Hello,

We lease packing lines to bakeries and confectioners. Our own fitters keep them running, and we pay for every repair. We need a ceiling-mounted, four-axis delta picking robot for wrapped goods, 150 a year.

Gripper and goods weigh up to 3 kg together. The usual cycle is 25 mm up, 305 mm across, 25 mm down and back, 100 times a minute, anywhere within 200 mm of the centre. The robot must reach a 900 mm circle over a height of 100 mm and a 700 mm circle over a height of 200 mm. It should place within ±0.5 mm, and turn a load of 0.01 kg m² by 180° in 0.3 s. If the power fails, the tool must not sink onto the belt.

The halls are dusty, get splashed and reach 35 °C, so we ask for IP54. Supply is 220 V and 2.5 kW, from a cabinet that stands apart. Two people lift the robot, so 45 kg is the limit.

Our frame takes six M12 bolts in three pairs, 120° apart. Each pair lies on a line 209 mm from the centre, 65 and 105 mm anticlockwise of its nearest point, seen from above. A cable tray 300 mm wide crosses the centre, 65 mm above the mounting face. Our grippers have six M4 screws on a 32 mm circle, a 20 mm spigot, a 3 mm pin and their own air hose.

Collisions happen. Afterwards the robot should work again without new main parts. Changing a motor must not mean taking the arm off.

We aim at 9,000 euros each, without the cabinet. We understand that you mill, turn, grind, weld, print and cut sheet, and have suppliers for castings, forgings, mouldings, springs, wire parts, composites, circuit boards and drives.

Regards,
Head of Engineering

## Design

**Reach and speed first**

The brief fixes the moving load, the working space and the cycle. At 100 cycles a minute one way takes 0.3 s, and I allow about 0.23 s for the crossing. That needs 4 × 0.305 / 0.23² = 23 m/s², with a top speed of 2.7 m/s. Payload, platform and half the rods come to about 5 kg, so the inertia force is about 115 N.

Rod length follows from the 900 mm circle. With the tool 450 mm to one side of an arm, a 600 mm rod swings asin(450/600) = 48.6° sideways, just past the 48° that I can give an open ball joint. A 700 mm rod swings 40°. The 300 mm arms stand on a shoulder radius of 136 mm and travel from 20° above level to 80° below.

The cable tray sets the upper limit. At 40° the elbows would rise about 110 mm above the mounting face, 45 mm past the tray's underside; at 20° they rise about 30 mm. The elbow balls are then 60 mm above the shoulder axes, which lie 97 mm under the mounting face. With a rod hanging straight down, the flange is at 97 - 60 + 700 + 66 = 803 mm. From there it covers a 900 mm circle down to 910 mm and a 700 mm circle down to 1010 mm, which uses nearly all the travel.

**Three drives under a plate**

One large cast body could hold all three drives, but at 150 a year it needs its own pattern and heavy machining. I prefer three identical drive modules bolted and dowelled under a flat plate. That makes 450 equal housings a year, and a damaged one can be replaced alone. Plate and housings are milled from 6061.

The motor sits in line with the shoulder axis. A belt drive would shorten the module, but adds a wearing part that the customer pays for. The supply limits the motor: three of 750 W and one of 100 W make 2.35 kW, while three of 1 kW would pass 2.5 kW.

At 33:1, the 2.39 N m motor gives 79 N m before losses. I rate the shoulder at 72 N m, which is also the reducer's mean limit, and let the drive hold the peak to 135 N m against the reducer's 156. The 115 N on a 0.3 m arm is about 35 N m; arms and rotors add to it. I estimate that 200 mm off centre 3 kg reaches the 72 N m rating at about 105 cycles a minute at mid-height of the working space, and at about 100 at its bottom, still to be tested. Even if the elbow had to move as fast as the flange, it would turn the shoulder at 2.7/0.303 = 8.9 rad/s, or 510°/s; the motor gives 545°/s at rated speed.

A strain wave reducer would have less backlash, but the price aim and ±0.5 mm point to a planetary one. Its 3 arcmin are 0.26 mm at the elbow. Its own taper roller pair carries the arm, so there is no outer bearing.

The motor bolts to a 10 mm aluminium plate in the housing's mouth. The plate centres it on the reducer and leads its heat into the housing, because the cover is closed. The cover is moulded in PC-ABS: 450 a year of one shape suit a mould.

**Arms, and rods that come off sideways**

Each upper arm is a 50 × 45 mm carbon tube bonded into a 7075 hub and a 6061 elbow. Its section modulus is 4,220 mm³, so even the full 135 N m gives only 32 MPa. The rods are 16 × 13 mm carbon tube, in pairs 100 mm apart.

Closed rod ends would hold in a collision and pass the shock to tubes and reducers. I use open sockets instead: 16 mm hardened stainless balls in moulded acetal liners, held by springs. A sideways overload pops the rods off. At the bottom edge of the working space, 135 N m puts up to about 840 N into a rod pair. Half of that on 117 mm² of liner is 3.6 MPa. A worn liner is pushed out by its stem.

One tension spring near each end pulls a pair together. It stretches 9.2 mm at about 9.5 N/mm; less 0.7 mm for the give of its wire stirrups, that is about 80 N. The stirrups snap onto plastic bushes on a cross pin, so that metal does not rub on metal as the rods skew.

**Turning the tool**

The fourth motor could stand on the base and turn the tool through a telescopic shaft. In the required space that shaft would slide about 280 mm, and its spline and two joints would wear on every cycle. I put a 100 W motor on the platform and accept its mass and a moving cable.

A 30:1 strain wave set keeps the unit short. Turning 0.01 kg m² by 180° in 0.3 s takes 140 rad/s² and 1.4 N m, at a top speed of 1200°/s. The gear is rated at 4 N m, and the motor reaches 1400°/s. A matched angular contact pair carries the stainless spindle. It is solid, since the gripper brings its own hose. The platform is milled from 7075; nose and cover are turned from 6061.

**Cables**

The wiring box stands on the plate, with all three connectors on one wall. With its lid it is 60 mm high, so that it passes under the cable tray. Fixed cables run through a pocket in the plate into each housing. One 8 mm hybrid cable feeds the tool motor. It runs along the rear arm and through a printed nylon guide on one rod, with a free loop at each joint. The guide turns the last loop inward, between the rod pairs.

**Building and repairing it**

Housings go under the plate first, then reducers from the motor side, motor plates, motors and arms. Box and fixed wiring follow. Rods and platform are built on the bench. The platform then lies on a stand, and a second fitter holds the rods on their balls until the springs are hooked in. The moving cable and covers come last.

To change a motor, the fitter takes off the cover, removes a plug under the housing and loosens the shaft clamp through its hole. Reducer and arm stay. The brake leaves with the motor, so the arm must be propped, and the axis is zeroed again afterwards. The lid's screws can't be reached in the 10 mm under the tray, so changing the back-up cell or the tool cable needs a tray that lifts off: a question for the buyer.

**Against the brief**

- Payload of 3 kg at 100 cycles a minute: to be tested; the estimated limit at 200 mm off centre is 105 at mid-height and 100 at the bottom, which leaves nothing to spare there, so the moving parts must get lighter.
- Reach: met, 900 mm over 107 mm of height and 700 mm over 207 mm.
- Placing within ±0.5 mm: to be tested. Reducer backlash is the largest share that I know. The rods' angles can enlarge its 0.26 mm at the elbow; by how much at the flange has to be worked out.
- Half turn in 0.3 s: met on load torque and speed; the motor's own inertia is to be tested.
- No sinking: each shoulder motor has a spring-applied brake; the stopping distance is to be tested.
- IP54 and 35 °C: to be tested. Gaskets, seals, glands and sealant close the joints.
- Supply: the motors run on 220 V and give 2.35 kW at their shafts; the 150 W left can't cover the losses at full power, so the cycle's draw must be calculated, then tested.
- Mass: met, 40 kg of the 45 allowed.
- Cable tray: met for the rigid parts. Box and lid stand 55 mm above the mounting face, and the raised elbows 291 × sin 20° + 29 × cos 20° - 97 = 30 mm. The tool cable's loop comes to about 350 × sin 20° + 29 × cos 20° - 97 = 50 mm as drawn; how far it sways is to be tested.
- Frame and gripper patterns: met for M12 (209, 65 and 105 mm), M4 (32 mm circle) and spigot (20 mm). The pin's hole is a guess until the customer says where the pin sits.
- Collision: not shown. Rods release sideways, but a blow along a rod stays in its cup; whether reducers and tubes bear it must be worked out, and the release force is to be tested.
- Motor change with the arm in place: met.
- Price: not costed; quotes are needed first. Planetary reducers, repeated drive modules and moulded covers and liners serve it.

Some weak spots remain. The cable's shoulder loop closes to an estimated 61 mm radius, tighter than the eight diameters (64 mm) that I give the guide's mouths. I therefore order the cable for 60 mm; its life is to be tested. That 1 mm is no margin on an estimate: the loop must get wider. By my estimate a rod passes the cover's gland with only 3.7 mm to spare, from which tolerances have still to be taken. Shoulder travel is limited by the controller alone, without buffers. A control fault could drive an arm past its travel, into the tray or a fitter's hand, so each shoulder needs a buffered hard stop at both ends before the first robot is built. The model lacks these hard stops. How far their buffers must give has to be worked out: the drive can push with 135 N m, which leaves only 21 N m of the reducer's 156 to slow the motor's rotor through the gears, while the arm's own momentum goes straight into the buffer. They also need a place clear of the tool cable. At 20° up the elbows rise about 30 mm above the mounting face and the tool cable about 50 mm, so the frame must stay open over the arms.

design.py (build123d, millimetres) builds the pieces and their assembly, and ends with product, the parts list, where each made piece names the folder of its shop programs. Its other words: bodies: what moves as one, the first standing still; joins: how the copies of a body hold; joints: a tree, each at 0 in the pose drawn; loops: pins that close a linkage; couples: gears, screws, belts and cables; springs: their two ends; order: each copy with the way it comes from, and how far; show: about six seconds of the product at work; stands: false if it is held, hung or bolted down; mounted: what a wall, door or bench holds; carries: the load of its use; yearly: how many are made in a year; spec: the ratings, loads, sizes and flows of such a product; drives: what moves each axis; tools: tool points with their payload; harnesses: wires and cables with their ends, holds and runs, cut to length. Part 1 of 3:

FILE: design.py
"""Four-axis ceiling-mounted delta picking robot: 3 kg payload, 300 mm upper arms, 700 mm rods."""
import math

from build123d import *


# ---- Linkage
LEGS = (90, 210, 330)  # rear, left and right arm
FRONT = LEGS[1]  # the wall of the box beside this arm carries the connectors
SHOULDER_R = 136
ARM_L, ARM_DROP = 300, 45  # from the shoulder axis to the elbow's ball line
ARM_TILT = 4
ARM_UP, ARM_DOWN = 20, 80  # travel from level; the upper limit keeps elbows and tool cable under the frame's cable tray
ROD_L, ROD_SPAN, PLATFORM_R = 700, 100, 60
ROD_SKEW = 48  # how far the rods swing sideways
# The controller also limits the three shoulders together: it keeps the flange within a circle of 900 from 803 to 910 under the mounting pads,
# of 700 at 1010 and of 600 at 1050, where no rod swings more than 41 degrees or reaches the rotary cover, its gland or the cable
SHOULDER_RATIO, TOOL_RATIO = 33, 30

# ---- Metric threads, ISO 273 clearance holes and ISO 4762 heads (diameter, key)
PITCH = {3: 0.5, 4: 0.7, 5: 0.8, 6: 1, 8: 1.25, 12: 1.75}
TAP_DRILL = {3: 2.5, 4: 3.3, 5: 4.2, 6: 5, 8: 6.8, 12: 10.2}
CLEAR = {3: 3.4, 4: 4.5, 5: 5.5, 6: 6.6, 8: 9}
HEAD = {3: (5.5, 2.5), 4: (7, 3), 5: (8.5, 4), 6: (10, 5), 8: (13, 6)}
POINT = math.tan(math.radians(20)) / 2  # length of a 140 degree drill point, in diameters
LEAD_IN, SHORT_LEAD_IN = 0.5, 0.3
GLUE_GAP, END_GAP = 0.2, 0.5  # round each bonded tube, which glass beads in the epoxy centre, and at its ends, which the epoxy seals, so that the jig sets the link's length
VENT_D = 3  # lets the air out of a tube while it is bonded
GASKET_T, GASKET_GAP = 1.5, 1  # closed-cell EPDM foam, squeezed by a third onto hard stops

# ---- Base plate: x along a leg from the robot's axis, y toward that leg's motor
PLATE_Z, PLATE_T, PAD_T = 66, 26, 31  # underside above the shoulder axes; thickness; thickness at the pads
WING_Y = (38, 132)
WING_CORNER, WING_TIP, PAD_X = 214, 224, 164
WEB_X = 115  # edge over the hubs
NOTCH = (64, 74)  # the plate is cut back to here under the connectors
PLATE_FILLET, PLATE_ROUND, PAD_BEVEL = 14, 5, 3
WING_SCREWS = [(86, 120), (136, 53), (136, 120), (186, 53), (186, 120)]
WING_CBORE = (14, 8)
WING_DOWELS = [(161, 53), (161, 120)]
DOWEL_D, DOWEL_L = 6, 16
DOWEL_FLOAT = 0.5  # a dowel that only clocks stands in an H7 slot, with this room toward and away from the pilot or first dowel
MOUNT_HOLES, MOUNT_DEPTH = [(209, 65), (209, 105)], 26  # M12, for the overhead frame
CHANNEL, CHANNEL_W = [(111, 110), (90, 57)], 22  # cable way in the underside
WELL, WELL_W = [(88, 51), (59, 34)], 24  # cable way in the top, inside the box
CABLE_WAY_DEPTH = 21
GLAND_AT = (43, -25)  # beside the rear arm
GLAND_D, GLAND_PITCH, GLAND_THREAD, GLAND_H, GLAND_AF = 16, 1.5, 6, 21, 18  # EN 62444 M16 x 1.5
CABLE_D, GLAND_NUT, GLAND_HOLE, CABLE_BUSH_BORE = 8, (19, 2.8), 16.3, 12.5
ANGLE_GLAND = (11, 22)  # from the wall to the upright leg, and that leg's length
TIE_MOUNT_W, TIE_MOUNT_H = 12, 4.5
SERVO_TIES = {"power": (16, 167), "signals": (-3, 188)}  # across and along the motor's top
WALL_TIE_AT = (78, 28)  # along and up each wall of the box
ARM_TIE_X, ARM_TIE_TURN = 230, 45  # the outer tie along the rear arm's side, and how far round the tube the inner one lies below it
ARM_TIE_SLANT = 45  # the cable climbs across the arm, so that it enters both loops without a counter-bend
GUIDE_Z, GUIDE_Y, GUIDE_R, GUIDE_TURN = -250, -14, 50, 60  # beside one rear rod, a guide bends the cable toward the robot's axis
GUIDE_WALL, GUIDE_STRAIGHT, GUIDE_SADDLE, GUIDE_PLAY = 2.5, 12, (18, -30), 0.2
GUIDE_MOUTH, FLEX_R = 14, 8 * CABLE_D  # its mouths flare at the least radius of a cable that a drive moves

# ---- Junction box: y toward the connectors
BOX_R, BOX_H, BOX_ROUND, LID_T = 73, 54, 4, 5  # BOX_R: from the middle to a wall's face
BOX_WALL, BOX_FLOOR, BOX_FILLET, BOX_BOSS = 5, 6, 11, 7
LID_SCREW_R = 65
LID_SCREWS = [(2 * LID_SCREW_R, a) for a in (30, 150, 270)] + [(LID_SCREW_R, a) for a in (210, 330)]  # radius, angle
CSK_D = 11.2  # ISO 10642 M5
LID_PITS, LID_PIT = [(60, 30), (60, 72)], (5, 2)  # two blind holes beside the left edge: out to it and along it; diameter, depth
LID_STOP_D = 10  # ISO 7089 M5 washers in the gasket's holes
BOX_SCREWS = [(-34, 57), (34, 57)]  # at each wall
EARTH_STUDS, LID_EARTH_AT = [(47, -14), (-44, -6), (-56, 8)], (-12, -62)  # for the supply's earth, the lid's lead and the tool cable's braid; under the lid
EARTH_STUD_L, EARTH_THREAD, EARTH_LUG_T, EARTH_WASHER_T, WELD_FLANGE_T = 20, 7.5, 0.8, 0.5, 0.8  # the studs are screwed into the plate
CONNECTOR_Z, CONNECTOR_FLANGE_T = 30, 3
CONNECTOR_GASKET = (1, 0.8)  # rubber, free and squeezed
CONNECTORS = {"Power": (45, 28), "Encoder": (0, 28), "Brake": (-43, 24)}  # place along the wall, shell size
SHELL = {28: (41, 32, 33, 68), 24: (35, 26, 27, 63)}  # WS28 and WS24: flange, hole spacing, coupling thread, length with plug
BOARD_X, BOARD_Y, BOARD_T, STANDOFF_H = 33, (-38, 34), 1.6, 6
BOARD_HOLES = [(x, y) for x in (-28, 28) for y in (-33, 17)]
CELL_AT, CELL_HOLES = (0, -7), [(6, 23.25), (-6, -23.25)]  # AA holder and its fixing holes

# ---- Drive module: z along the shoulder axis from the arm's middle, y up, x toward the robot's axis
HOUSING_Z, HOUSING_W, HOUSING_H, HOUSING_ROUND = (42, 154), 126, 150, 7
ARC_Y = (HOUSING_W - HOUSING_H) / 2  # centre of the round bottom
STEP_Z = WING_Y[1] + 0.5
CAVITY_W, CAVITY_FILLET = 94, 11
MOTOR_PLATE_Z, MOTOR_PLATE_W, MOTOR_PLATE_TOP, MOTOR_PLATE_R, MOTOR_PLATE_ROUND = 142, 99, 61.5, 55.5, 8.5
MOTOR_PLATE_PLAY, MOTOR_PLATE_SCREWS = 0.5, [(-43, 55), (43, 55), (0, -56)]
CABLE_NOTCH_Y, CABLE_NOTCH_W = 51, 22  # in the motor plate, behind the groove
GROOVE_AT, GROOVE_R = (SHOULDER_R - CHANNEL[0][0], 47), 13  # cable groove in the cavity's roof
WINDOW_Z, WINDOW_W = (100, 116), 20  # cable window under the plate
REDUCER_PILOT, REDUCER_SEAT, REDUCER_FLANGE, REDUCER_FLANGE_T, REDUCER_PCD = 85, 63, 90, 10, 105  # case and output have the faces of the HPGP-20 gearhead
REDUCER_NOSE_D, REDUCER_NOSE_Z = 80, 39
REDUCER_BODY_D, REDUCER_RING_D, ADAPTER_Z, REDUCER_SPIGOT_L = 84, 62, 102, 4
OUTPUT_Z, OUTPUT_D, OUTPUT_BORE, OUTPUT_PCD, OUTPUT_DOWEL = 36, 59, 24, 45, 5  # the dowel's slot is ordered with the reducer
OUTPUT_BEARING, OUTPUT_BEARING_Z = (50, 72, 15), (50, 66)  # taper roller bearings 32910
OUTPUT_SEAL, OUTPUT_THREAD = (OUTPUT_D, 70, 8), 10
CLAMP_D, CLAMP_Z, CLAMP_SCREW = 44, (124, 138), (15, 6)  # the reducer's slit input collar
ACCESS_THREAD = 14  # M8, under the clamp screw
SERVO_Z, SERVO_BRAKE_Z, SERVO_ENCODER_Z, SERVO_END_Z = 152, 218, 252, 278
SERVO_W, SERVO_PILOT, SERVO_PCD, SERVO_FLANGE_T, SERVO_SHAFT = 80, 70, 90, 8, (19, 35)  # 80 frame, 750 W
SERVO_CORNER_R, SERVO_BODY_R, SERVO_ROTOR_D, SERVO_CAP_D = 50, 46.5, 42, 62
SERVO_BEARINGS = ((20, 47, 14), (15, 32, 9))  # 6204 and 6002
SERVO_SOCKETS = {"power": (16, 47, 204), "brake": (-1, 45.5, 226), "encoder": (-14, 45.5, 254)}  # mouths
COVER_Z = HOUSING_Z[1] + GASKET_GAP
COVER_L, COVER_TAPER, COVER_BAND = 130, 18, 8  # the taper starts behind a straight band at the rim
COVER_END_ROUND, COVER_EDGE_ROUND = 17, 8  # sides and bottom into the end; round the top
COVER_WALL, COVER_DRAFT = 3, 0.6
COVER_SCREWS = [(x, y) for x in (-56, 56) for y in (68, ARC_Y)]
COVER_SEAT, SCALLOP_W = 4, 8.4
COVER_STOP_D = 7.5  # bosses that reach through the gasket
GATE_W, GATE_H = 10, 2  # flat on the top of the rim, where the gate is trimmed

# ---- Upper arm: x along it, y along the shoulder axis
HUB_D, HUB_L, HUB_BOSS_D, HUB_BLEND = 62, 62, 58, 4
HUB_RECESS_D, HUB_CBORE_D = 26, 10.5
HUB_CROWN_Y, HUB_SLANT = -17.5, 24  # the face round the screws slopes toward the stub
HUB_SEAT_Y, HUB_PILOT_L = 15, 4
HUB_VENT, VENT_THREAD = (25, -14), 9  # x and z where the vent turns down to its M4 plug, which is sealed in once the arm has cured
STUB_D, STUB_R, STUB_ANGLE = 14, 37, 15  # the stub that a zeroing gauge touches
TUBE_D = 50
TUBE_WALL, TUBE_BOND = 2.5, 30
ELBOW_W, ELBOW_X, ELBOW_BOTTOM = 58, 254, -52
ELBOW_FACE_X, ELBOW_SLANT = 297, 12  # the end face, where it crosses the arm's axis
LUG_X, LUG_KNEE, LUG_RELIEF = 288, -36, 5
LUG_HOLE_AT, LUG_HOLE = (293, -24), (5, 8)  # in one side; the bonding jig's pin sets the elbow by it

# ---- Ball joints and rods: from the ball's centre
BALL_D, STUD_NECK, STUD_AF, STUD_HEX_Z = 16, 7.5, 12, -14
STUD_SEAT = (ELBOW_W - ROD_SPAN) / 2
STUD_THREAD, STUD_RELIEF = 14, (6.2, 2.5)  # the stud is tightened to 10 N m, which its soft relief bears
ROD_D = 16
ROD_WALL, ROD_BOND = 1.5, 24
SOCKET_HEAD_D, SOCKET_NECK_D, SOCKET_D, SOCKET_L = 24, 15, 19, 60
SOCKET_NECK_Z, SOCKET_RAMP = (-15, -26), (-14, -27)
CUP_RIM, CUP_D, LINER_STEM, LINER_PLAY = 1, 20, 4, 0.1  # the cup runs on straight for CUP_RIM past the ball's centre, so the rod's force bears inside it
LINER_END_Z = -11.8  # the liner's stem is a push fit, and a worn liner is pushed out by it
PIN_Z, PIN_D, PIN_L, PIN_SHOULDER = -29, 6, 42, 13.9
PIN_LAND, PIN_PRESS, PIN_PLAY, PIN_BEVEL = 8, 0.02, 0.04, 0.2  # only a land over the vent is tight; a sleeve on the shoulder presses it in with 1.9 kN at most
PLASTIC_PRESS = 0.08
BUSH_D, BUSH_L, BUSH_BORE, BUSH_PLAY = 9, 5, 4, 0.08  # the bush turns on the pin's journal, between its shoulder and the clip
BUSH_GROOVE = (7, 1.7)  # root and width; its round bottom beds the stirrup's wire
CLIP_GROOVE, CLIP_X = (3.2, 0.65), 19.1  # DIN 6799 3.2
WIRE_D, STIRRUP_KNEE, STIRRUP_BEND, STIRRUP_ANGLE = 1.6, 8, 3, 42  # the knee leaves the bush's rim a way into the hook
HOOK_WRAP, HOOK_FLARE = 198, 45  # an open hook with a flared tip, which springs 0.36 as it snaps onto its bush
SPRING_D, SPRING_WIRE, SPRING_COILS, SPRING_FREE, SPRING_WRAP = 13, 2, 11, 46, 200  # free, its coils lie closed; 80 N as fitted, 160 N while a socket is lifted off its ball

# ---- Platform and rotary unit: z from the plane of the balls, x toward the rear arm
PLATFORM_T, PLATFORM_FILLET, PLATFORM_ROUND = 14, 40, 6
PLATFORM_TIP = PLATFORM_R + PLATFORM_T / 2
TOOL_SERVO_Z, WEB_T = PLATFORM_T / 2, 6  # the motor stands on a web of the platform
TOOL_SERVO_W, TOOL_SERVO_L, TOOL_SERVO_PILOT, TOOL_SERVO_PCD, TOOL_SERVO_SHAFT = 40, 68, 30, 46, (8, 25)  # 40 frame, 100 W
SHAFT_FLATS = (3.5, 5)  # two at right angles: from the axis, length
SHAFT_SHOULDER, SHAFT_THREAD = (10, 3), 8  # its diameter and how far it stands from the motor's face; M3 in the shaft's end
TOOL_TURN = -60  # motor and cover are turned so that the gland stands between two rod pairs, where no rod swings
TOOL_ENCODER_L, TOOL_SERVO_FLANGE_T, TOOL_ROTOR_D = 18, 5.5, 20
TOOL_SOCKETS = {"power": (3, 25, 42), "encoder": (0, -24, 66)}  # mouths
TOOL_TIES = {"power": (90, 0, 66, 90), "encoder": (270, 0, 50, 90), "earth": (180, 7, 34, 0)}  # face of the motor, across it, height, angle from upright
TOOL_EARTH_AT = (-24.5, 6)
SPLINE_D, SPLINE_T, SPLINE_PCD, SPLINE_HOLE, SPLINE_Z = 50, 6, 44, 3.5, -8.5  # strain wave cup set, size 14: the circular spline and its seat
FLEX_D, FLEX_WALL, FLEX_L, FLEX_ROOM = 35.4, 0.5, 18.5, 38  # its cup, from that seat to the output face, and the bore round it
FLEX_BOSS, FLEX_BORE, FLEX_PCD = (23, 3), 11, 17
WAVE_HUB = (14.6, 4)  # the wave generator's hub points into the cup
SLEEVE_D, SLEEVE_BORE, END_CAP_L, END_CAP_FLOOR = 11, 8.1, 7.5, 1.5  # spacer and cap that clamp it on the shaft
PILOT_PLAY, SHAFT_PLAY = 0.01, 0.005  # of circular spline and motor pilot in their H6 seats, and of the h6 shaft in the generator
NOSE_FLANGE_D, NOSE_D, NOSE_END_D, NOSE_CONE_D = 60, 44, 40.5, 56
NOSE_Z = (-15, -23, -48, -53.5)  # under the flange, end of the cone, start of the taper, end
NOSE_SCREW_R, NOSE_LUG_R, NOSE_LUG_FILLET = 33, 4.5, 3.5
NOSE_RIM, NOSE_RECESS_D = (54.8, 1), 55  # the nose's rim stands free in the platform's recess: the circular spline is the pilot of both
NOSE_SEAL, NOSE_SEAL_GAP = (51, 1.5), 1.15  # O-ring on that rim, which shuts the gear's grease in
SEAT_RELIEF = (54, 3)  # behind the platform's seat for the circular spline, where the taps run out
BEARING, BEARING_Z, BEARING_GAP, BEARING_PRESS = (25, 37, 7), -48.5, 3, 0.01  # two 71805 angular contact bearings, back to back on a k5 journal
SHOULDER_D, SEAL = (28.4, 34), (30, 37, 4)  # what bears on the inner and on the outer rings; lip seal
RETAINER_D, RETAINER_T, RETAINER_PITCH, RETAINER_HOLES = 36, 3.5, 0.75, (2, 31.5)  # ring nut, and its holes for a pin spanner
FLANGE_D, FLANGE_Z, FLANGE_T, FLANGE_BEVEL = 38, -66, 11, 1
FLANGE_PCD, FLANGE_THREAD, FLANGE_RECESS, FLANGE_PIN = 32, 8, (20, 3), (3, 5)
CAP_D, CAP_TOP_D, CAP_H, CAP_ROUND = 77, 74, 71, 6
CAP_Z = PLATFORM_T / 2
CAP_WALL, CAP_ROOM_D, CAP_ROOM_ROUND = 1.5, 70, 4
CAP_GLAND_Z, CAP_GLAND_X, CAP_SEAT_D, CAP_SEAT_T = 33, 36, 26, 3  # flat seats for the gland and its nut, above the swing of the spring link
CAP_SCREW_R, CAP_SCREW_Z, CAP_SCREW_ANGLE = 38.45, 4.5, 25
CAP_SCREW_DEPTH, PRY_NOTCH = 4.4, (6, 1.2)
COLLAR_D, COLLAR_SEAL_D, COLLAR_BORE, COLLAR_STEP, COLLAR_H = 71.8, 70.2, 58, 7, 14.5  # the cover's spigot is stepped, so that its screw holes clear the O-ring
COLLAR_PLAY, CAP_RAMP = 0.2, 2
O_RING, O_RING_Z, O_RING_GROOVE = (67, 2), 11, 3  # a 66 x 2 ring, stretched, greased and squeezed by 0.3

# ---- Sizes that follow
UP, DOWN = (Align.CENTER, Align.CENTER, Align.MIN), (Align.CENTER, Align.CENTER, Align.MAX)


def sin(angle):
    return math.sin(math.radians(angle))


def cos(angle):
    return math.cos(math.radians(angle))


def turned(angle, x, y=0):
    return (x * cos(angle) - y * sin(angle), x * sin(angle) + y * cos(angle))


def ring_of(count, diameter, start=0):
    return [turned(start + 360 * k / count, diameter / 2) for k in range(count)]


def at_legs(points):
    return [turned(a, *p) for a in LEGS for p in points]


def plate_top(x):
    return PAD_T if x > PAD_X else PLATE_T


def elbow_face(z):
    return ELBOW_FACE_X - z * sin(ELBOW_SLANT) / cos(ELBOW_SLANT)


ELBOW_OUT, ELBOW_UP = turned(-ARM_TILT, ARM_L, -ARM_DROP)
ROD_LEAN = math.degrees(math.asin((SHOULDER_R + ELBOW_OUT - PLATFORM_R) / ROD_L))
PLATFORM_Z = -FLANGE_Z
SHOULDER_Z = PLATFORM_Z + ROD_L * cos(ROD_LEAN) - ELBOW_UP
CAP_BORE_L = COLLAR_H + LEAD_IN
SPINDLE_TOP = SPLINE_Z - FLEX_L
NOSE_TOP = NOSE_RIM[1] - PLATFORM_T / 2
WAVE_SPACER_L = TOOL_SERVO_Z - SHAFT_SHOULDER[1] - SPLINE_Z - SPLINE_T
END_CAP_Z, SHAFT_TIP_Z = SPLINE_Z - WAVE_HUB[1] - END_CAP_L, TOOL_SERVO_Z - TOOL_SERVO_SHAFT[1]
SPACER_Z = BEARING_Z + BEARING[2]
RETAINER_Z = SPACER_Z + BEARING_GAP + BEARING[2]
JOURNAL_END = RETAINER_Z - 2 * RETAINER_PITCH
ARM_TUBE_L, ROD_TUBE_L = ELBOW_X - HUB_L + 2 * (TUBE_BOND - END_GAP), ROD_L - 2 * (SOCKET_L - ROD_BOND + END_GAP)
ARM_TIE_SPAN = math.radians(ARM_TIE_TURN) * (TUBE_D / 2 + TIE_MOUNT_H + CABLE_D / 2) / sin(ARM_TIE_SLANT)
ACCESS = Pos(CLAMP_SCREW[0], -HOUSING_H / 2, sum(CLAMP_Z) / 2) * Rot(90, 0, 0)
LID_HOLES = [turned(a, r) for r, a in LID_SCREWS]
LID_PITS_AT = [turned(330, *p) for p in LID_PITS]
BOX_GLAND_AT = turned(LEGS[0] - FRONT, *GLAND_AT)
VENT_PLUG, VENT_DEPTH = Pos(HUB_VENT[0], 0, -HUB_D / 2) * Rot(180, 0, 0), HUB_D / 2 + HUB_VENT[1] + 2
PIN_END_D = BUSH_BORE - BUSH_PLAY
HOOK_X, HOOK_R = (PIN_SHOULDER + CLIP_X) / 2, (BUSH_GROOVE[0] + WIRE_D) / 2
STIRRUP_APEX = STIRRUP_KNEE + HOOK_X * cos(STIRRUP_ANGLE) / sin(STIRRUP_ANGLE)
STIRRUP_DEPTH = STIRRUP_APEX + STIRRUP_BEND - STIRRUP_BEND / sin(STIRRUP_ANGLE)
STIRRUP_DIP = math.degrees(math.atan2(HOOK_R, STIRRUP_DEPTH))
SPRING_L = ROD_SPAN - 2 * math.hypot(HOOK_R, STIRRUP_DEPTH) + WIRE_D + 2 * SPRING_WIRE
SPRING_LOOP = (SPRING_FREE - (SPRING_COILS + 1) * SPRING_WIRE) / 2


# ---- Features that several pieces share
def lathe_section(*points):
    """Half section in (radius, z), to be revolved about Z."""
    with BuildSketch(Plane.XZ) as section:
        Polygon(*points, align=None)
    return section.sketch


def tapped(d, depth):
    """Blind tapped hole along -Z, drilled two pitches deeper."""
    core, floor = TAP_DRILL[d], depth + 2 * PITCH[d]
    with BuildPart() as hole:
        revolve(lathe_section((0, 0), (d / 2, 0), (d / 2, -depth), (core / 2, -depth), (core / 2, -floor), (0, -floor - POINT * core)), Axis.Z)
    return hole.part


def drilled(d, depth):
    """Plain blind hole along -Z."""
    with BuildPart() as hole:
        revolve(lathe_section((0, 0), (d / 2, 0), (d / 2, -depth), (0, -depth - POINT * d)), Axis.Z)
    return hole.part


def reamed(d, depth):
    """Blind H7 dowel hole along -Z, with its lead-in."""
    r, core = d / 2, d - 0.2
    with BuildPart() as hole:
        revolve(lathe_section((0, 0), (r + 0.3, 0), (r, -0.3), (r, -depth), (core / 2, -depth), (core / 2, -depth - 1), (0, -depth - 1 - POINT * core)), Axis.Z)
    return hole.part


def bored(d, depth, lead=LEAD_IN):
    """Flat-bottomed seat along -Z, with its lead-in."""
    with BuildPart() as hole:
        revolve(lathe_section((0, 0), (d / 2 + lead, 0), (d / 2, -lead), (d / 2, -depth), (0, -depth)), Axis.Z)
    return hole.part


def slot(a, b, width):
    with BuildSketch() as outline:
        SlotCenterPoint(((a[0] + b[0]) / 2, (a[1] + b[1]) / 2), b, width)
    return outline.sketch


def dowel_slot(d):
    return slot((0, -DOWEL_FLOAT), (0, DOWEL_FLOAT), d)


def slotted(d, depth):
    """Blind H7 dowel slot along -Z, long in Y, with its lead-in."""
    with BuildPart() as hole:
        extrude(dowel_slot(d), amount=-depth)
        loft([dowel_slot(d + 2 * SHORT_LEAD_IN), Pos(0, 0, -SHORT_LEAD_IN) * dowel_slot(d)])
    return hole.part


def shield(inset=0, corner=HOUSING_ROUND):
    """Outline of housing and motor cover: flat top, straight sides, round bottom."""
    x, y = HOUSING_W / 2 - inset, HOUSING_H / 2 - inset
    with BuildSketch() as outline:
        with BuildLine():
            Polyline((x, ARC_Y), (x, y), (-x, y), (-x, ARC_Y))
            ThreePointArc((-x, ARC_Y), (0, -y), (x, ARC_Y))
        make_face()
        if corner:
            fillet(outline.vertices().group_by(Axis.Y)[-1], corner)
    return outline.sketch


def triangle(inradius, corner):
    with BuildSketch() as outline:
        RegularPolygon(2 * inradius, 3, rotation=30)
        fillet(outline.vertices(), corner)
    return outline.sketch


def near(vertices, points):
    return [v for v in vertices if any(math.dist((v.X, v.Y), p) < 0.1 for p in points)]


# ---- Base
def plate_outline():
    near_y, far_y = WING_Y
    corners, hollows, tips = [], [], []
    for a in LEGS:
        root = (NOTCH[1] + near_y / 2) / sin(120) if a == FRONT + 120 else WEB_X
        tips.append([turned(a, WING_CORNER, near_y), turned(a, WING_TIP, (near_y + far_y) / 2), turned(a, WING_CORNER, far_y)])
        hollows.append(turned(a, root, near_y))
        corners.append(turned(a, NOTCH[0] if a == FRONT else 2 * (far_y * sin(120) - WEB_X), far_y))
    notch = turned(FRONT, *NOTCH)
    with BuildSketch() as outline:
        with BuildLine():
            for k, a in enumerate(LEGS):
                ThreePointArc(*tips[k])
                Polyline(tips[k][2], corners[k], *[notch] * (a == FRONT), hollows[(k + 1) % 3], tips[(k + 1) % 3][0])
        make_face()
        fillet(near(outline.vertices(), hollows + [notch]), PLATE_FILLET)
        fillet(near(outline.vertices(), corners + [p for tip in tips for p in tip[::2]]), PLATE_ROUND)
    return outline.sketch


def make_base_plate():
    with BuildPart() as plate:
        extrude(plate_outline(), amount=PAD_T)
        with BuildSketch(Plane.XY.offset(PLATE_T)):  # all but the three mounting pads lies lower
            RegularPolygon(2 * PAD_X, 3, rotation=LEGS[0] + 60)
        extrude(amount=PAD_T - PLATE_T, mode=Mode.SUBTRACT)
        chamfer(plate.edges().group_by(Axis.Z)[-1].filter_by(GeomType.LINE).sort_by(SortBy.LENGTH)[-3:], PAD_BEVEL)
        with Locations(*[(*turned(a, x, y), plate_top(x)) for a in LEGS for x, y in WING_SCREWS]):
            CounterBoreHole(CLEAR[8] / 2, WING_CBORE[0] / 2, WING_CBORE[1])
        with Locations(*[(*p, PAD_T) for p in at_legs(MOUNT_HOLES)]):
            CounterBoreHole(TAP_DRILL[12] / 2, 6, MOUNT_DEPTH)
        with Locations(*[(*p, PLATE_T) for p in at_legs(BOX_SCREWS)]):
            add(tapped(5, 12), mode=Mode.SUBTRACT)
        with Locations(*[(*turned(FRONT, *p), PLATE_T) for p in EARTH_STUDS]):
            add(tapped(4, EARTH_THREAD + 1.5), mode=Mode.SUBTRACT)
        with Locations(*[Pos(*p) * Rot(180, 0, 0) for p in at_legs(WING_DOWELS[:1])]):
            add(reamed(DOWEL_D, DOWEL_L / 2 + 1), mode=Mode.SUBTRACT)
        with Locations(*[Rot(0, 0, a) * Pos(*WING_DOWELS[1]) * Rot(180, 0, 0) for a in LEGS]):
            add(slotted(DOWEL_D, DOWEL_L / 2 + 1), mode=Mode.SUBTRACT)
        with Locations(Pos(*turned(LEGS[0], *GLAND_AT)) * Rot(180, 0, 0)):
            CounterBoreHole((GLAND_D - GLAND_PITCH) / 2, GLAND_D / 2, GLAND_THREAD + 4)
        for a in LEGS:  # channel and well overlap, and so lead from each housing into the box
            extrude(slot(*[turned(a, *p) for p in CHANNEL], CHANNEL_W), amount=CABLE_WAY_DEPTH, mode=Mode.SUBTRACT)
            extrude(Plane.XY.offset(PLATE_T) * slot(*[turned(a, *p) for p in WELL], WELL_W), amount=-CABLE_WAY_DEPTH, mode=Mode.SUBTRACT)
    return plate.part


def box_room():
    with BuildSketch() as room:
        add(triangle(BOX_R - BOX_WALL, BOX_FILLET + 2))
        with Locations(*LID_HOLES[3:]):
            Circle(BOX_BOSS, mode=Mode.SUBTRACT)
        wall = [v for v in room.vertices() if any(math.dist((v.X, v.Y), p) < BOX_BOSS + 1 for p in LID_HOLES[3:])]
        fillet([v for v in wall if math.hypot(v.X, v.Y) > BOX_R - BOX_WALL], BOX_FILLET)
    return room.sketch


def flange_holes(shell):
    return [(sx * SHELL[shell][1] / 2, sy * SHELL[shell][1] / 2) for sx in (-1, 1) for sy in (-1, 1)]


def connector_place(x):
    return Pos(x, BOX_R, CONNECTOR_Z) * Rot(-90, 0, 0)


def make_junction_box():
    with BuildPart() as box:
        extrude(triangle(BOX_R, BOX_ROUND), amount=BOX_H)
        extrude(Plane.XY.offset(BOX_FLOOR) * box_room(), amount=BOX_H, mode=Mode.SUBTRACT)
        with BuildSketch():  # openings in the floor
            for a in LEGS:
                add(slot(*[turned(a - FRONT, *p) for p in WELL], WELL_W))
            with Locations(*[turned(-FRONT, *p) for p in at_legs(BOX_SCREWS)]):
                Circle(CLEAR[5] / 2)
            with Locations(BOX_GLAND_AT):
                Circle((GLAND_D - GLAND_PITCH) / 2)
            with Locations(*BOARD_HOLES):
                Circle(3 / 2)
            with Locations(*EARTH_STUDS):
                Circle(CLEAR[4] / 2)
        extrude(amount=BOX_FLOOR, mode=Mode.SUBTRACT)
        with Locations(*[(*p, BOX_H) for p in LID_HOLES]):
            add(tapped(5, 12), mode=Mode.SUBTRACT)
        for x, shell in CONNECTORS.values():
            with BuildSketch(Plane(connector_place(x))):
                Circle((shell + 0.5) / 2)
                with Locations(*flange_holes(shell)):
                    Circle(3 / 2)
            extrude(amount=-BOX_WALL, mode=Mode.SUBTRACT)
    return box.part


def make_box_lid():
    with BuildPart() as lid:
        extrude(triangle(BOX_R, BOX_ROUND), amount=LID_T)
        with Locations(*[(*p, LID_T) for p in LID_HOLES]):
            CounterSinkHole(CLEAR[5] / 2, CSK_D / 2, counter_sink_angle=90)
        with Locations(*[(*p, LID_T) for p in LID_PITS_AT]):
            add(drilled(*LID_PIT), mode=Mode.SUBTRACT)
    return lid.part


def make_lid_gasket():
    with BuildPart() as gasket:
        with BuildSketch():
            add(triangle(BOX_R, BOX_ROUND))
            add(box_room(), mode=Mode.SUBTRACT)
            with Locations(*LID_HOLES):
                Circle(LID_STOP_D / 2, mode=Mode.SUBTRACT)
        extrude(amount=GASKET_T)
    return gasket.part


def make_junction_board():
    with BuildPart() as board:
        with BuildSketch():
            with Locations((0, sum(BOARD_Y) / 2)):
                Rectangle(2 * BOARD_X, BOARD_Y[1] - BOARD_Y[0])
            with Locations(*BOARD_HOLES):
                Circle(3.2 / 2, mode=Mode.SUBTRACT)
            with Locations(CELL_AT), Locations(*CELL_HOLES):
                Circle(2.6 / 2, mode=Mode.SUBTRACT)
        extrude(amount=BOARD_T)
    return board.part


SOCKET_BACK, SOCKET_THREAD = -11, (8, 18)  # solder cups, and the coupling thread, from the wall's face


def flange_outline(shell):
    with BuildSketch() as outline:
        RectangleRounded(SHELL[shell][0], SHELL[shell][0], 3)
        with Locations(*flange_holes(shell)):
            Circle(CLEAR[3] / 2, mode=Mode.SUBTRACT)
    return outline.sketch


def make_flange_gasket(shell):
    with BuildPart() as gasket:
        extrude(flange_outline(shell), amount=CONNECTOR_GASKET[0])
        Hole(shell / 2)
    return gasket.part


def make_flange_socket(shell):
    thread, t, end = SHELL[shell][2], CONNECTOR_FLANGE_T, SOCKET_THREAD[1]
    with BuildPart() as socket:
        extrude(Plane.XY.offset(t) * flange_outline(shell), amount=CONNECTOR_GASKET[1] - t)
        revolve(lathe_section((0, SOCKET_BACK), (shell / 2 - 1, SOCKET_BACK), (shell / 2, SOCKET_BACK + 1), (shell / 2, t), (thread / 2, t),
                              (thread / 2, end), (thread / 2 - 3, end), (thread / 2 - 3, t + 3), (0, t + 3)), Axis.Z)
    return socket.part


def make_cable_plug(shell):
    _, _, thread, length = SHELL[shell]
    r, (start, end), boot = thread / 2, SOCKET_THREAD, 0.34 * shell
    plain = [(boot, length - 1), (0.31 * shell, length), (0, length)]
    stepped = [(boot, length - 5), (boot - 2, length - 5), (boot - 2, length), (boot - 4, length), (boot - 4, length - 5), (0, length - 5)]
    with BuildPart() as plug:
        revolve(lathe_section((0, start), (r - 3.2, start), (r - 3.2, end), (r, end), (r, start), (r + 2, start), (r + 2, end + 4), (r + 0.5, end + 6),
                              (0.37 * shell, length - 10), (boot, length - 9), *(stepped if shell == min(SHELL) else plain)), Axis.Z)
    return plug.part


def make_cable_gland():
    with BuildPart() as gland:
        Cylinder(GLAND_AF / 2 - 0.3, GLAND_H, align=UP)
        fillet(gland.edges().sort_by(Axis.Z)[-1], 2.8)
        with BuildSketch(Plane.XY, Plane.XY.offset(9)):  # body and dome nut
            RegularPolygon(GLAND_AF / 2, 6, major_radius=False)
        extrude(amount=5)
        Cylinder(GLAND_D / 2, GLAND_THREAD, align=DOWN)
        Hole(CABLE_D / 2)
    return gland.part


def make_cable_bush():
    r, bore = (GLAND_D - GLAND_PITCH + PLASTIC_PRESS) / 2, CABLE_BUSH_BORE / 2
    with BuildPart() as bush:
        revolve(lathe_section((bore, 1.5), (r + 1.2, 1.5), (r + 1.2, 0), (r, 0), (r, -4.5), (r - LEAD_IN, -5), (bore, -5)), Axis.Z)
    return bush.part


def make_angle_gland():
    """Thread along -Z; the dome nut points to -X."""
    (out, leg), r = ANGLE_GLAND, GLAND_AF / 2 - 0.3
    upright = Plane((0, 0, out), x_dir=(0, 1, 0), z_dir=(-1, 0, 0))
    with BuildPart() as gland:
        Cylinder(GLAND_D / 2, GLAND_THREAD, align=DOWN)
        Box(GLAND_AF, GLAND_AF, out + GLAND_AF / 2, align=UP)
        fillet(gland.edges().filter_by(Axis.Y).group_by(Axis.Z)[-1].sort_by(Axis.X)[-1], r)
        with Locations(upright):
            Cylinder(r, leg, align=UP)
        fillet(gland.edges().sort_by(Axis.X)[0], 2.8)
        with BuildSketch(upright.offset(leg - 10)):  # dome nut
            RegularPolygon(GLAND_AF / 2, 6, major_radius=False)
        extrude(amount=5)
        with Locations(upright):
            Sphere(GLAND_D / 2 - 1.5, mode=Mode.SUBTRACT)
            Cylinder(GLAND_D / 2 - 2, leg / 2, align=UP, mode=Mode.SUBTRACT)
            Cylinder(CABLE_D / 2, leg, align=UP, mode=Mode.SUBTRACT)
        with Locations((0, 0, out)):
            Cylinder(GLAND_D / 2 - 2, out + GLAND_THREAD, align=DOWN, mode=Mode.SUBTRACT)
    return gland.part


def make_tie_mount(tube=0):
    """The bundle lies on it along X, and the tie passes under the bridge."""
    half, sunk = TIE_MOUNT_W / 2, -2 if tube else 0
    with BuildPart() as mount:
        with BuildSketch(Plane.YZ):
            Polygon((half, sunk), (half, 1.5), (2.5, 1.5), (2.5, TIE_MOUNT_H), (-2.5, TIE_MOUNT_H), (-2.5, 1.5), (-half, 1.5), (-half, sunk), align=None)
        extrude(amount=half, both=True)
        if tube:  # a saddle's pliable foot beds on the tube
            with BuildSketch(Plane.YZ.rotated((0, 0, -ARM_TIE_SLANT))):
                with Locations((0, -tube / 2)):
                    Circle(tube / 2)
            extrude(amount=TIE_MOUNT_W, both=True, mode=Mode.SUBTRACT)
        with Locations((0, 0, 1.5)):
            Box(5, TIE_MOUNT_W, 1.8, align=UP, mode=Mode.SUBTRACT)
    return mount.part


def on_guide(angle):
    """A place on the cable's bend through the guide; the cable runs on along -Z."""
    return Pos(-GUIDE_R, GUIDE_Y, 0) * Rot(0, angle, 0) * Pos(GUIDE_R, 0, 0)


GUIDE_ENDS = [on_guide(0), on_guide(GUIDE_TURN) * Rot(0, 180, 0)]  # z points out of each


def make_cable_guide():
    """An open trough with a flared mouth at each end, on a saddle that is bonded to the rod on the Z axis."""
    bed, (top, bottom) = (CABLE_D + GUIDE_PLAY) / 2, GUIDE_SADDLE
    rim, lip, flare = bed + GUIDE_WALL, GUIDE_STRAIGHT + GUIDE_MOUTH, FLEX_R - math.sqrt(FLEX_R**2 - GUIDE_MOUTH**2)
    bend, tip = Axis((-GUIDE_R, 0, 0), (0, 1, 0)), on_guide(GUIDE_TURN).position

    def horn(r, mode):
        with BuildSketch(Plane(on_guide(0))) as disc:
            Circle(r)
        with BuildSketch(Plane.XZ) as mouth:
            with BuildLine():
                Polyline((r + flare, lip), (0, lip), (0, 0), (r, 0), (r, GUIDE_STRAIGHT))
                RadiusArc((r, GUIDE_STRAIGHT), (r + flare, lip), FLEX_R)
            make_face()
        revolve(disc.sketch, bend, GUIDE_TURN, mode=mode)
        for end in GUIDE_ENDS:
            revolve(end * mouth.sketch, Axis(end), mode=mode)

    with BuildPart() as guide:
        horn(rim, Mode.ADD)
        split(bisect_by=Plane.XZ.offset(-GUIDE_Y), keep=Keep.BOTTOM)
        with BuildSketch(Plane.XY.offset(bottom)):  # saddle
            Circle(ROD_D / 2 + GUIDE_WALL + 1)
            split(bisect_by=Plane.XZ.offset(1))
        extrude(amount=top - bottom)
        with BuildSketch(Plane.XZ.offset(ROD_D / 2)):  # web under the bend
            Polygon((0, 0), (tip.X, tip.Z), (0, bottom), align=None)
        extrude(amount=GUIDE_WALL)
        horn(bed, Mode.SUBTRACT)
        Hole((ROD_D + GLUE_GAP / 2) / 2)
    return guide.part


# ---- Drive module
def cavity_outline():
    with BuildSketch() as outline:
        RectangleRounded(CAVITY_W, CAVITY_W, CAVITY_FILLET)
        with Locations(GROOVE_AT):
            Circle(GROOVE_R)
    return outline.sketch


def motor_plate_outline(play=0):
    x, r = MOTOR_PLATE_W / 2 + play, MOTOR_PLATE_R + play
    knee = ARC_Y - math.sqrt(r**2 - x**2)
    with BuildSketch() as outline:
        with BuildLine():
            Polyline((x, knee), (x, MOTOR_PLATE_TOP + play), (-x, MOTOR_PLATE_TOP + play), (-x, knee))
            ThreePointArc((-x, knee), (0, ARC_Y - r), (x, knee))
        make_face()
        fillet(outline.vertices(), MOTOR_PLATE_ROUND + play)
    return outline.sketch


def on_housing_top(points):
    return [Pos(SHOULDER_R - x, PLATE_Z, y) * Rot(-90, 0, 0) for x, y in points]


def make_drive_housing():
    front, back = HOUSING_Z
    over_cavity = WING_SCREWS[2]
    with BuildPart() as housing:
        extrude(Plane.XY.offset(front) * shield(), amount=back - front)
        with Locations((0, PLATE_Z, STEP_Z)):  # seat for the plate's wing
            Box(HOUSING_W, HOUSING_H, STEP_Z, align=(Align.CENTER, Align.MIN, Align.MAX), mode=Mode.SUBTRACT)
        extrude(Plane.XY.offset(back) * cavity_outline(), amount=REDUCER_SEAT - back, mode=Mode.SUBTRACT)
        extrude(Plane.XY.offset(MOTOR_PLATE_Z) * motor_plate_outline(MOTOR_PLATE_PLAY), amount=back - MOTOR_PLATE_Z, mode=Mode.SUBTRACT)
        with Locations(*[(*p, MOTOR_PLATE_Z) for p in MOTOR_PLATE_SCREWS]):
            add(tapped(5, 12), mode=Mode.SUBTRACT)
        with Locations((0, 0, REDUCER_SEAT)):
            add(bored(REDUCER_PILOT, REDUCER_SEAT - front), mode=Mode.SUBTRACT)  # H7
            with Locations(*ring_of(4, REDUCER_PCD, 45)):
                add(tapped(8, 14), mode=Mode.SUBTRACT)
        with Locations(*[(*p, back) for p in COVER_SCREWS]):
            add(tapped(4, 9), mode=Mode.SUBTRACT)
        with Locations(*on_housing_top([p for p in WING_SCREWS if p != over_cavity])):
            add(tapped(8, 14), mode=Mode.SUBTRACT)
        with Locations(*on_housing_top([over_cavity])):
            Cylinder(8 / 2, PLATE_Z - CAVITY_W / 2, align=DOWN, mode=Mode.SUBTRACT)
        with Locations(*on_housing_top(WING_DOWELS)):
            add(reamed(DOWEL_D, DOWEL_L / 2), mode=Mode.SUBTRACT)
        with Locations(ACCESS):  # a key reaches the clamp screw, so that a motor is changed with reducer and arm in place
            CounterBoreHole(TAP_DRILL[8] / 2, 8 / 2, ACCESS_THREAD, depth=HOUSING_H / 2)
        window = slot(*[(GROOVE_AT[0], z) for z in WINDOW_Z], WINDOW_W)
        extrude(Plane.XZ.offset(-PLATE_Z) * window, amount=PLATE_Z - CAVITY_W / 2, mode=Mode.SUBTRACT)
    return housing.part


def motor_plate_blank():
    with BuildSketch() as blank:
        add(motor_plate_outline())
        add(slot((GROOVE_AT[0], CABLE_NOTCH_Y), (GROOVE_AT[0], HOUSING_H), CABLE_NOTCH_W), mode=Mode.SUBTRACT)
    return blank.sketch


def make_motor_plate():
    """Goes in after the reducer's screws, centres the motor on the reducer, and leads the motor's heat into the housing."""
    with BuildPart() as plate:
        extrude(Plane.XY.offset(MOTOR_PLATE_Z) * motor_plate_blank(), amount=SERVO_Z - MOTOR_PLATE_Z)
        with Locations((0, 0, SERVO_Z)):
            Hole(SERVO_PILOT / 2)  # H7
        chamfer(plate.edges(Select.LAST).filter_by(GeomType.CIRCLE), LEAD_IN)
        with Locations(*[(*p, SERVO_Z) for p in ring_of(4, SERVO_PCD, 45)]):
            Hole(5 / 2)
        with Locations(*[(*p, SERVO_Z) for p in MOTOR_PLATE_SCREWS]):
            Hole(CLEAR[5] / 2)
    return plate.part


def scallops(width):
    """Grooves that lead the driver to the cover's screws, open to the outside."""
    with BuildSketch() as grooves:
        for x, y in COVER_SCREWS:
            way = (math.copysign(12, x), 12 * (y > 0))
            add(slot((x, y), (x + way[0], y + way[1]), width))
    return grooves.sketch


def cover_body(wall=0):
    length, slope = COVER_L - wall, COVER_TAPER / (COVER_L - COVER_BAND)
    end = Plane.XY.offset(length)
    with BuildPart() as body:
        loft([shield(wall - slope * COVER_BAND, 0), end * shield(wall + slope * (length - COVER_BAND), 0)])
        fillet(body.faces().sort_by(Axis.Z)[-1].edges().sort_by(Axis.Y)[:-1], COVER_END_ROUND - wall)
        fillet(body.faces().sort_by(Axis.Y)[-1].edges().sort_by(Axis.Z)[1:], COVER_EDGE_ROUND - wall)
        extrude(shield(wall, HOUSING_ROUND - wall), amount=COVER_L + 1, taper=COVER_DRAFT, mode=Mode.INTERSECT)  # the band at the rim
    return body.part


def cover_room():
    with BuildPart() as room:
        add(cover_body(COVER_WALL))
        extrude(scallops(SCALLOP_W + 2 * COVER_WALL - 1), amount=COVER_L, taper=-COVER_DRAFT, mode=Mode.SUBTRACT)
        fillet([e for e in room.edges(Select.NEW) if e.center().Z > 1], 1)
    return room.part


def cover_skin():
    with BuildPart() as skin:
        add(cover_body())
        extrude(Plane.XY.offset(COVER_SEAT) * scallops(SCALLOP_W), amount=COVER_L, taper=-COVER_DRAFT, mode=Mode.SUBTRACT)
        with Locations(*COVER_SCREWS):
            Cylinder(COVER_STOP_D / 2, GASKET_GAP, align=DOWN)
            Cylinder(CLEAR[4] / 2, 2 * COVER_SEAT, mode=Mode.SUBTRACT)
        with Locations((0, HOUSING_H / 2 - 1)):
            Box(GATE_W, 2, GATE_H, align=UP)
    return skin.part


def make_motor_cover():
    with BuildPart() as cover:
        add(cover_skin())
        add(cover_room(), mode=Mode.SUBTRACT)
    return cover.part


def make_cover_gasket():
    with BuildPart() as gasket:
        with BuildSketch():
            add(shield())
            add(motor_plate_outline(MOTOR_PLATE_PLAY), mode=Mode.SUBTRACT)
            with Locations(*COVER_SCREWS):
                Circle(COVER_STOP_D / 2, mode=Mode.SUBTRACT)
        extrude(amount=GASKET_T)
    return gasket.part


def motor_outline(width, corner_r, pcd=0, relief=0):
    """Square servo frame with turned corners, relieved for the screws' heads."""
    with BuildSketch() as outline:
        Rectangle(width, width)
        Circle(corner_r, mode=Mode.INTERSECT)
        if relief:
            with Locations(*ring_of(4, pcd, 45)):
                Circle(relief, mode=Mode.SUBTRACT)
    return outline.sketch


def make_reducer_case():
    front, back, end = HOUSING_Z[0], MOTOR_PLATE_Z - MOTOR_PLATE_PLAY, MOTOR_PLATE_Z + REDUCER_SPIGOT_L
    seal_r, bearing_r, bearings_end = OUTPUT_SEAL[1] / 2, OUTPUT_BEARING[1] / 2, OUTPUT_BEARING_Z[1] + OUTPUT_BEARING[2]
    pilot_r, spigot_r = (REDUCER_PILOT - 0.02) / 2, (SERVO_PILOT - 0.02) / 2
    with BuildPart() as case:
        revolve(lathe_section((0, REDUCER_NOSE_Z), (REDUCER_NOSE_D / 2, REDUCER_NOSE_Z), (REDUCER_NOSE_D / 2, front), (pilot_r - LEAD_IN, front), (pilot_r, front + LEAD_IN),
                              (pilot_r, REDUCER_SEAT), (REDUCER_BODY_D / 2, REDUCER_SEAT), (REDUCER_BODY_D / 2, back), (spigot_r, back), (spigot_r, end - LEAD_IN),
                              (spigot_r - LEAD_IN, end), (0, end)), Axis.Z)
        with BuildSketch(Plane.XY.offset(REDUCER_SEAT)):
            RectangleRounded(REDUCER_FLANGE, REDUCER_FLANGE, CAVITY_FILLET - 3)
            with Locations(*ring_of(4, REDUCER_PCD, 45)):
                Circle(CLEAR[8] / 2, mode=Mode.SUBTRACT)
        extrude(amount=REDUCER_FLANGE_T)
        revolve(lathe_section((0, 0), (seal_r, 0), (seal_r, OUTPUT_BEARING_Z[0]), (bearing_r, OUTPUT_BEARING_Z[0]), (bearing_r, bearings_end), (REDUCER_RING_D / 2, bearings_end),
                              (REDUCER_RING_D / 2, ADAPTER_Z + 4), (15.03, ADAPTER_Z + 4), (15.03, CLAMP_Z[0] - 4), (CLAMP_D / 2 + 5, CLAMP_Z[0] - 4), (CLAMP_D / 2 + 5, end), (0, end)),
                Axis.Z, mode=Mode.SUBTRACT)
        with Locations(Pos(CLAMP_SCREW[0], 0, sum(CLAMP_Z) / 2) * Rot(90, 0, 0)):  # way in for the key of the clamp screw
            Cylinder(5, SERVO_W, align=UP, mode=Mode.SUBTRACT)
    return case.part


CARRIER_Z, SUN_D = ADAPTER_Z + 2, 14  # the planet carriers end here


def make_reducer_output():
    journal, bearings_end = OUTPUT_BEARING[0] / 2, OUTPUT_BEARING_Z[1] + OUTPUT_BEARING[2]
    with BuildPart() as output:
        revolve(lathe_section((0, OUTPUT_Z), (OUTPUT_D / 2, OUTPUT_Z), (OUTPUT_D / 2, OUTPUT_BEARING_Z[0]), (journal, OUTPUT_BEARING_Z[0]), (journal, bearings_end),
                              (REDUCER_RING_D / 2 - 1, bearings_end), (REDUCER_RING_D / 2 - 1, CARRIER_Z), (SUN_D / 2 + 0.5, CARRIER_Z), (SUN_D / 2 + 0.5, CARRIER_Z - 16), (0, CARRIER_Z - 16)), Axis.Z)
        with Locations(Pos(0, 0, OUTPUT_Z) * Rot(180, 0, 0)):
            add(bored(OUTPUT_BORE, HUB_PILOT_L + 2), mode=Mode.SUBTRACT)
            with Locations(*ring_of(6, OUTPUT_PCD)):
                add(tapped(6, OUTPUT_THREAD), mode=Mode.SUBTRACT)
            with Locations((0, OUTPUT_PCD / 2)):
                add(slotted(OUTPUT_DOWEL, 7), mode=Mode.SUBTRACT)
    return output.part

def make_reducer_input():
    (low, high), (x, seat), bore = CLAMP_Z, CLAMP_SCREW, SERVO_SHAFT[0] / 2
    floor = SERVO_Z - SERVO_SHAFT[1] - 0.5
    with BuildPart() as hub:
        revolve(lathe_section((0, CARRIER_Z - 15), (SUN_D / 2, CARRIER_Z - 15), (SUN_D / 2, CARRIER_Z + 0.5), (17, CARRIER_Z + 0.5), (17, ADAPTER_Z + 3.9), (15, ADAPTER_Z + 3.9),
                              (15, low - 3.9), (17, low - 3.9), (17, low - 2), (bore + 1.5, low - 2), (bore + 1.5, low),
                              (CLAMP_D / 2, low), (CLAMP_D / 2, high), (bore + LEAD_IN, high), (bore, high - LEAD_IN), (bore, floor), (0, floor)), Axis.Z)
        with Locations((0, 0, high)):
            Box(CLAMP_D, 1.5, high - low + 2, align=(Align.MIN, Align.CENTER, Align.MAX), mode=Mode.SUBTRACT)
        with Locations(Pos(x, -seat, (low + high) / 2) * Rot(90, 0, 0)):
            Cylinder(4.5, CLAMP_D, align=UP, mode=Mode.SUBTRACT)
            Cylinder(CLEAR[5] / 2, seat, align=DOWN, mode=Mode.SUBTRACT)
            Cylinder(5 / 2, CLAMP_D, align=DOWN, mode=Mode.SUBTRACT)
    return hub.part


def plug_socket(width, height, depth, stand):
    """Keyed header on a motor: the mouth at the origin faces -Z, its foot reaches stand toward -Y."""
    with BuildPart() as socket:
        with Locations((0, height / 2 + 1.5, 0)):
            Box(width + 3, height / 2 + 1.5 + stand, depth + 4, align=(Align.CENTER, Align.MAX, Align.MIN))
        Box(width + 0.4, height + 0.4, depth + 0.2, align=UP, mode=Mode.SUBTRACT)
    return socket.part


def make_servo_stator():
    _, outer, width = SERVO_BEARINGS[0]
    with BuildPart() as stator:
        extrude(Plane.XY.offset(SERVO_Z) * motor_outline(SERVO_W, SERVO_CORNER_R), amount=SERVO_FLANGE_T)
        extrude(Plane.XY.offset(SERVO_Z) * motor_outline(SERVO_W, SERVO_BODY_R, SERVO_PCD, 5.5), amount=SERVO_BRAKE_Z - SERVO_Z)
        with Locations((0, 0, SERVO_Z)):
            Cylinder((SERVO_PILOT - 0.02) / 2, 3, align=DOWN)
            with Locations(*ring_of(4, SERVO_PCD, 45)):
                Hole(CLEAR[5] / 2)
        revolve(lathe_section((0, 0), (10.5, 0), (10.5, SERVO_Z + 2), (outer / 2, SERVO_Z + 2), (outer / 2, SERVO_Z + 2 + width), (SERVO_ROTOR_D / 2 + 0.6, SERVO_Z + 2 + width),
                              (SERVO_ROTOR_D / 2 + 0.6, SERVO_BRAKE_Z), (0, SERVO_BRAKE_Z)), Axis.Z, mode=Mode.SUBTRACT)
        with Locations(SERVO_SOCKETS["power"]):
            add(plug_socket(9.6, 9.6, 9, 8))  # Mini-Fit 2x2
    return stator.part


BRAKE_DISC, REAR_BEARING_Z = (56, 222, 225), 241  # diameter, from, to


def make_servo_rotor():
    shaft, tip = SERVO_SHAFT[0] / 2, SERVO_Z - SERVO_SHAFT[1]
    (front, _, width), (rear, _, _) = SERVO_BEARINGS
    disc, low, high = BRAKE_DISC
    behind = SERVO_Z + 2 + width
    with BuildPart() as rotor:  # shaft, magnet drum, brake disc and code disc
        revolve(lathe_section((0, tip), (shaft - LEAD_IN, tip), (shaft, tip + LEAD_IN), (shaft, SERVO_Z - 3), (front / 2, SERVO_Z - 3), (front / 2, behind), (13, behind), (13, behind + 5),
                              (SERVO_ROTOR_D / 2, behind + 5), (SERVO_ROTOR_D / 2, SERVO_BRAKE_Z - 6), (9, SERVO_BRAKE_Z - 6), (9, low), (disc / 2, low), (disc / 2, high), (9, high),
                              (9, REAR_BEARING_Z), (rear / 2, REAR_BEARING_Z), (rear / 2, SERVO_ENCODER_Z), (4.5, SERVO_ENCODER_Z), (4.5, SERVO_ENCODER_Z + 9),
                              (16, SERVO_ENCODER_Z + 9), (16, SERVO_ENCODER_Z + 11), (0, SERVO_ENCODER_Z + 11)), Axis.Z)
    return rotor.part


def make_servo_brake():
    (disc, _, high), (_, outer, width) = BRAKE_DISC, SERVO_BEARINGS[1]
    with BuildPart() as brake:
        extrude(Plane.XY.offset(SERVO_BRAKE_Z) * motor_outline(SERVO_W, SERVO_BODY_R, SERVO_PCD, 5.5), amount=SERVO_ENCODER_Z - SERVO_BRAKE_Z)
        revolve(lathe_section((0, 0), (disc / 2 + 2, 0), (disc / 2 + 2, high + 0.3), (11, high + 0.3), (11, REAR_BEARING_Z - 1), (outer / 2, REAR_BEARING_Z - 1), (outer / 2, REAR_BEARING_Z + width),
                              (14, REAR_BEARING_Z + width), (14, SERVO_END_Z), (0, SERVO_END_Z)), Axis.Z, mode=Mode.SUBTRACT)
        with Locations(SERVO_SOCKETS["brake"]):
            add(plug_socket(3.9, 6.9, 6, 7))  # Micro-Fit 2
    return brake.part


def make_servo_encoder():
    with BuildPart() as encoder:
        with Locations((0, 0, SERVO_ENCODER_Z)):
            Cylinder(SERVO_CAP_D / 2, SERVO_END_Z - SERVO_ENCODER_Z, align=UP)
        fillet(encoder.edges().sort_by(Axis.Z)[-1], 4)
        with Locations(SERVO_SOCKETS["encoder"]):
            add(plug_socket(12.9, 6.9, 6, 24))  # Micro-Fit 2x4
        with Locations((0, 0, SERVO_ENCODER_Z)):
            Cylinder(20, 12, align=UP, mode=Mode.SUBTRACT)
    return encoder.part


# ---- Upper arm
def zeroing_stub():
    r, flare = STUB_D / 2, STUB_D / 2 + HUB_BLEND
    foot = math.sqrt((HUB_D / 2 + HUB_BLEND - 0.02) ** 2 - flare**2)
    with BuildPart() as stub:
        with BuildSketch(Plane.XZ):
            Polygon((0, HUB_D / 3), (flare, HUB_D / 3), (flare * HUB_D / (HUB_D + 2 * HUB_BLEND), foot - HUB_BLEND), (flare - 2, foot), (r, foot), (r, STUB_R), (0, STUB_R), align=None)
            with Locations((flare, foot)):
                Circle(HUB_BLEND, mode=Mode.SUBTRACT)
        revolve(axis=Axis.Z)
    return stub.part


def make_shoulder_hub():
    r, pilot = HUB_D / 2, (OUTPUT_BORE - 0.02) / 2
    face = Pos(0, OUTPUT_Z, 0) * Rot(-90, 0, 0)
    with BuildPart() as hub:
        with BuildSketch():
            with BuildLine():
                CenterArc((0, 0), r, 180, 90)
                Polyline((0, -r), (HUB_L, -r), (HUB_L, 0), (-r, 0))
            make_face()
        revolve(axis=Axis.X)
        Cylinder(HUB_BOSS_D / 2, OUTPUT_Z, rotation=(-90, 0, 0), align=UP)
        fillet([e for e in hub.edges(Select.NEW) if e.center().Y < OUTPUT_Z - 1 and e.geom_type != GeomType.LINE], HUB_BLEND)
        add(zeroing_stub(), rotation=(0, STUB_ANGLE - 90, 0))
        split(bisect_by=Plane((0, HUB_CROWN_Y, 0), z_dir=(sin(HUB_SLANT), cos(HUB_SLANT), 0)))
        with Locations(face):
            Cylinder(pilot, HUB_PILOT_L, align=UP)
        chamfer(hub.edges().group_by(Axis.Y)[-1], LEAD_IN)
        with Locations(Pos(HUB_L, 0, 0) * Rot(0, 90, 0)):
            add(bored(TUBE_D + GLUE_GAP, TUBE_BOND), mode=Mode.SUBTRACT)
        with Locations(Pos(HUB_L, 0, HUB_VENT[1]) * Rot(0, 90, 0)):
            Hole(VENT_D / 2, HUB_L - HUB_VENT[0])
        with Locations(VENT_PLUG):
            add(drilled(TAP_DRILL[4], VENT_DEPTH), mode=Mode.SUBTRACT)
            Hole(4 / 2, VENT_THREAD)
        with BuildSketch(Plane.XZ.offset(-HUB_SEAT_Y)):
            Circle(HUB_RECESS_D / 2)
            with Locations(*ring_of(6, OUTPUT_PCD)):
                Circle(HUB_CBORE_D / 2)
        extrude(amount=HUB_D, mode=Mode.SUBTRACT)
        with Locations(face):
            with Locations(*ring_of(6, OUTPUT_PCD)):
                Hole(CLEAR[6] / 2)
            with Locations((0, OUTPUT_PCD / 2)):
                add(reamed(OUTPUT_DOWEL, 7), mode=Mode.SUBTRACT)
    return hub.part


def make_tube(d, wall, length):
    with BuildPart() as tube:
        Cylinder(d / 2, length, align=UP)
        Hole(d / 2 - wall)
    return tube.part


LUG_PIN = Pos(LUG_HOLE_AT[0], ELBOW_W / 2, LUG_HOLE_AT[1]) * Rot(-90, 0, 0)


def make_elbow():
    r, beyond = ELBOW_W / 2, elbow_face(ELBOW_BOTTOM) + 1
    with BuildPart() as elbow:
        with BuildSketch(Plane.YZ.offset(ELBOW_X)):
            Circle(r)
        extrude(amount=beyond - ELBOW_X)
        with BuildSketch(Plane.XZ):  # the lug, relieved for the sockets' swing
            Polygon((LUG_X, 0), (LUG_X, LUG_KNEE), (LUG_X + LUG_RELIEF, ELBOW_BOTTOM), (beyond, ELBOW_BOTTOM), (beyond, 0), align=None)
        extrude(amount=r, both=True)
        split(bisect_by=Plane((ELBOW_FACE_X, 0, 0), z_dir=(cos(ELBOW_SLANT), 0, sin(ELBOW_SLANT))), keep=Keep.BOTTOM)
        with Locations(Pos(ELBOW_X, 0, 0) * Rot(0, -90, 0)):
            add(bored(TUBE_D + GLUE_GAP, TUBE_BOND), mode=Mode.SUBTRACT)
        with Locations(*[Pos(ARM_L, side * r, -ARM_DROP) * Rot(-90 * side, 0, 0) for side in (-1, 1)]):
            add(tapped(8, STUD_THREAD + 2), mode=Mode.SUBTRACT)
        with Locations(LUG_PIN):
            add(drilled(*LUG_HOLE), mode=Mode.SUBTRACT)
    return elbow.part


BALL_FLAT = 5  # where the stud is parted off
BALL_TOP = math.sqrt(BALL_D**2 - BALL_FLAT**2) / 2
STUD_NECK_Z = -math.sqrt(BALL_D**2 - STUD_NECK**2) / 2


def stud_section():
    neck, end, (relief, relief_l) = STUD_NECK / 2, STUD_SEAT - STUD_THREAD, STUD_RELIEF
    with BuildSketch() as section:
        with BuildLine():
            ThreePointArc((BALL_FLAT / 2, BALL_TOP), (BALL_D / 2, 0), (neck, STUD_NECK_Z))
            Polyline((neck, STUD_NECK_Z), (neck, STUD_HEX_Z + 2), (neck + 2, STUD_HEX_Z), (neck + 2, STUD_SEAT), (relief / 2, STUD_SEAT), (relief / 2, STUD_SEAT - relief_l),
                     (4, STUD_SEAT - relief_l), (4, end + 1), (3, end), (0, end), (0, BALL_TOP), (BALL_FLAT / 2, BALL_TOP))
        make_face()
        fillet(near(section.vertices(), [(neck, STUD_NECK_Z), (neck, STUD_HEX_Z + 2)]), 1.5)
    return section.sketch


def make_ball_stud():
    with BuildPart() as stud:
        revolve(Plane.XZ * stud_section(), Axis.Z)
        with BuildSketch(Plane.XY.offset(STUD_SEAT)):
            RegularPolygon(STUD_AF / 2, 6, major_radius=False)
        extrude(amount=STUD_HEX_Z - STUD_SEAT)
    return stud.part


# ---- Forearm
def socket_section():
    head, neck, shank = SOCKET_HEAD_D / 2, SOCKET_NECK_D / 2, SOCKET_D / 2
    throat = (neck, -math.sqrt(head**2 - neck**2))
    with BuildSketch() as section:
        with BuildLine():
            ThreePointArc((0, head), (head, 0), throat)
            Polyline(throat, (neck, SOCKET_NECK_Z[0]), (shank, SOCKET_NECK_Z[1]), (shank, LEAD_IN - SOCKET_L), (shank - LEAD_IN, -SOCKET_L), (0, -SOCKET_L), (0, head))
        make_face()
        fillet(near(section.vertices(), [throat]), 4)
    return section.sketch
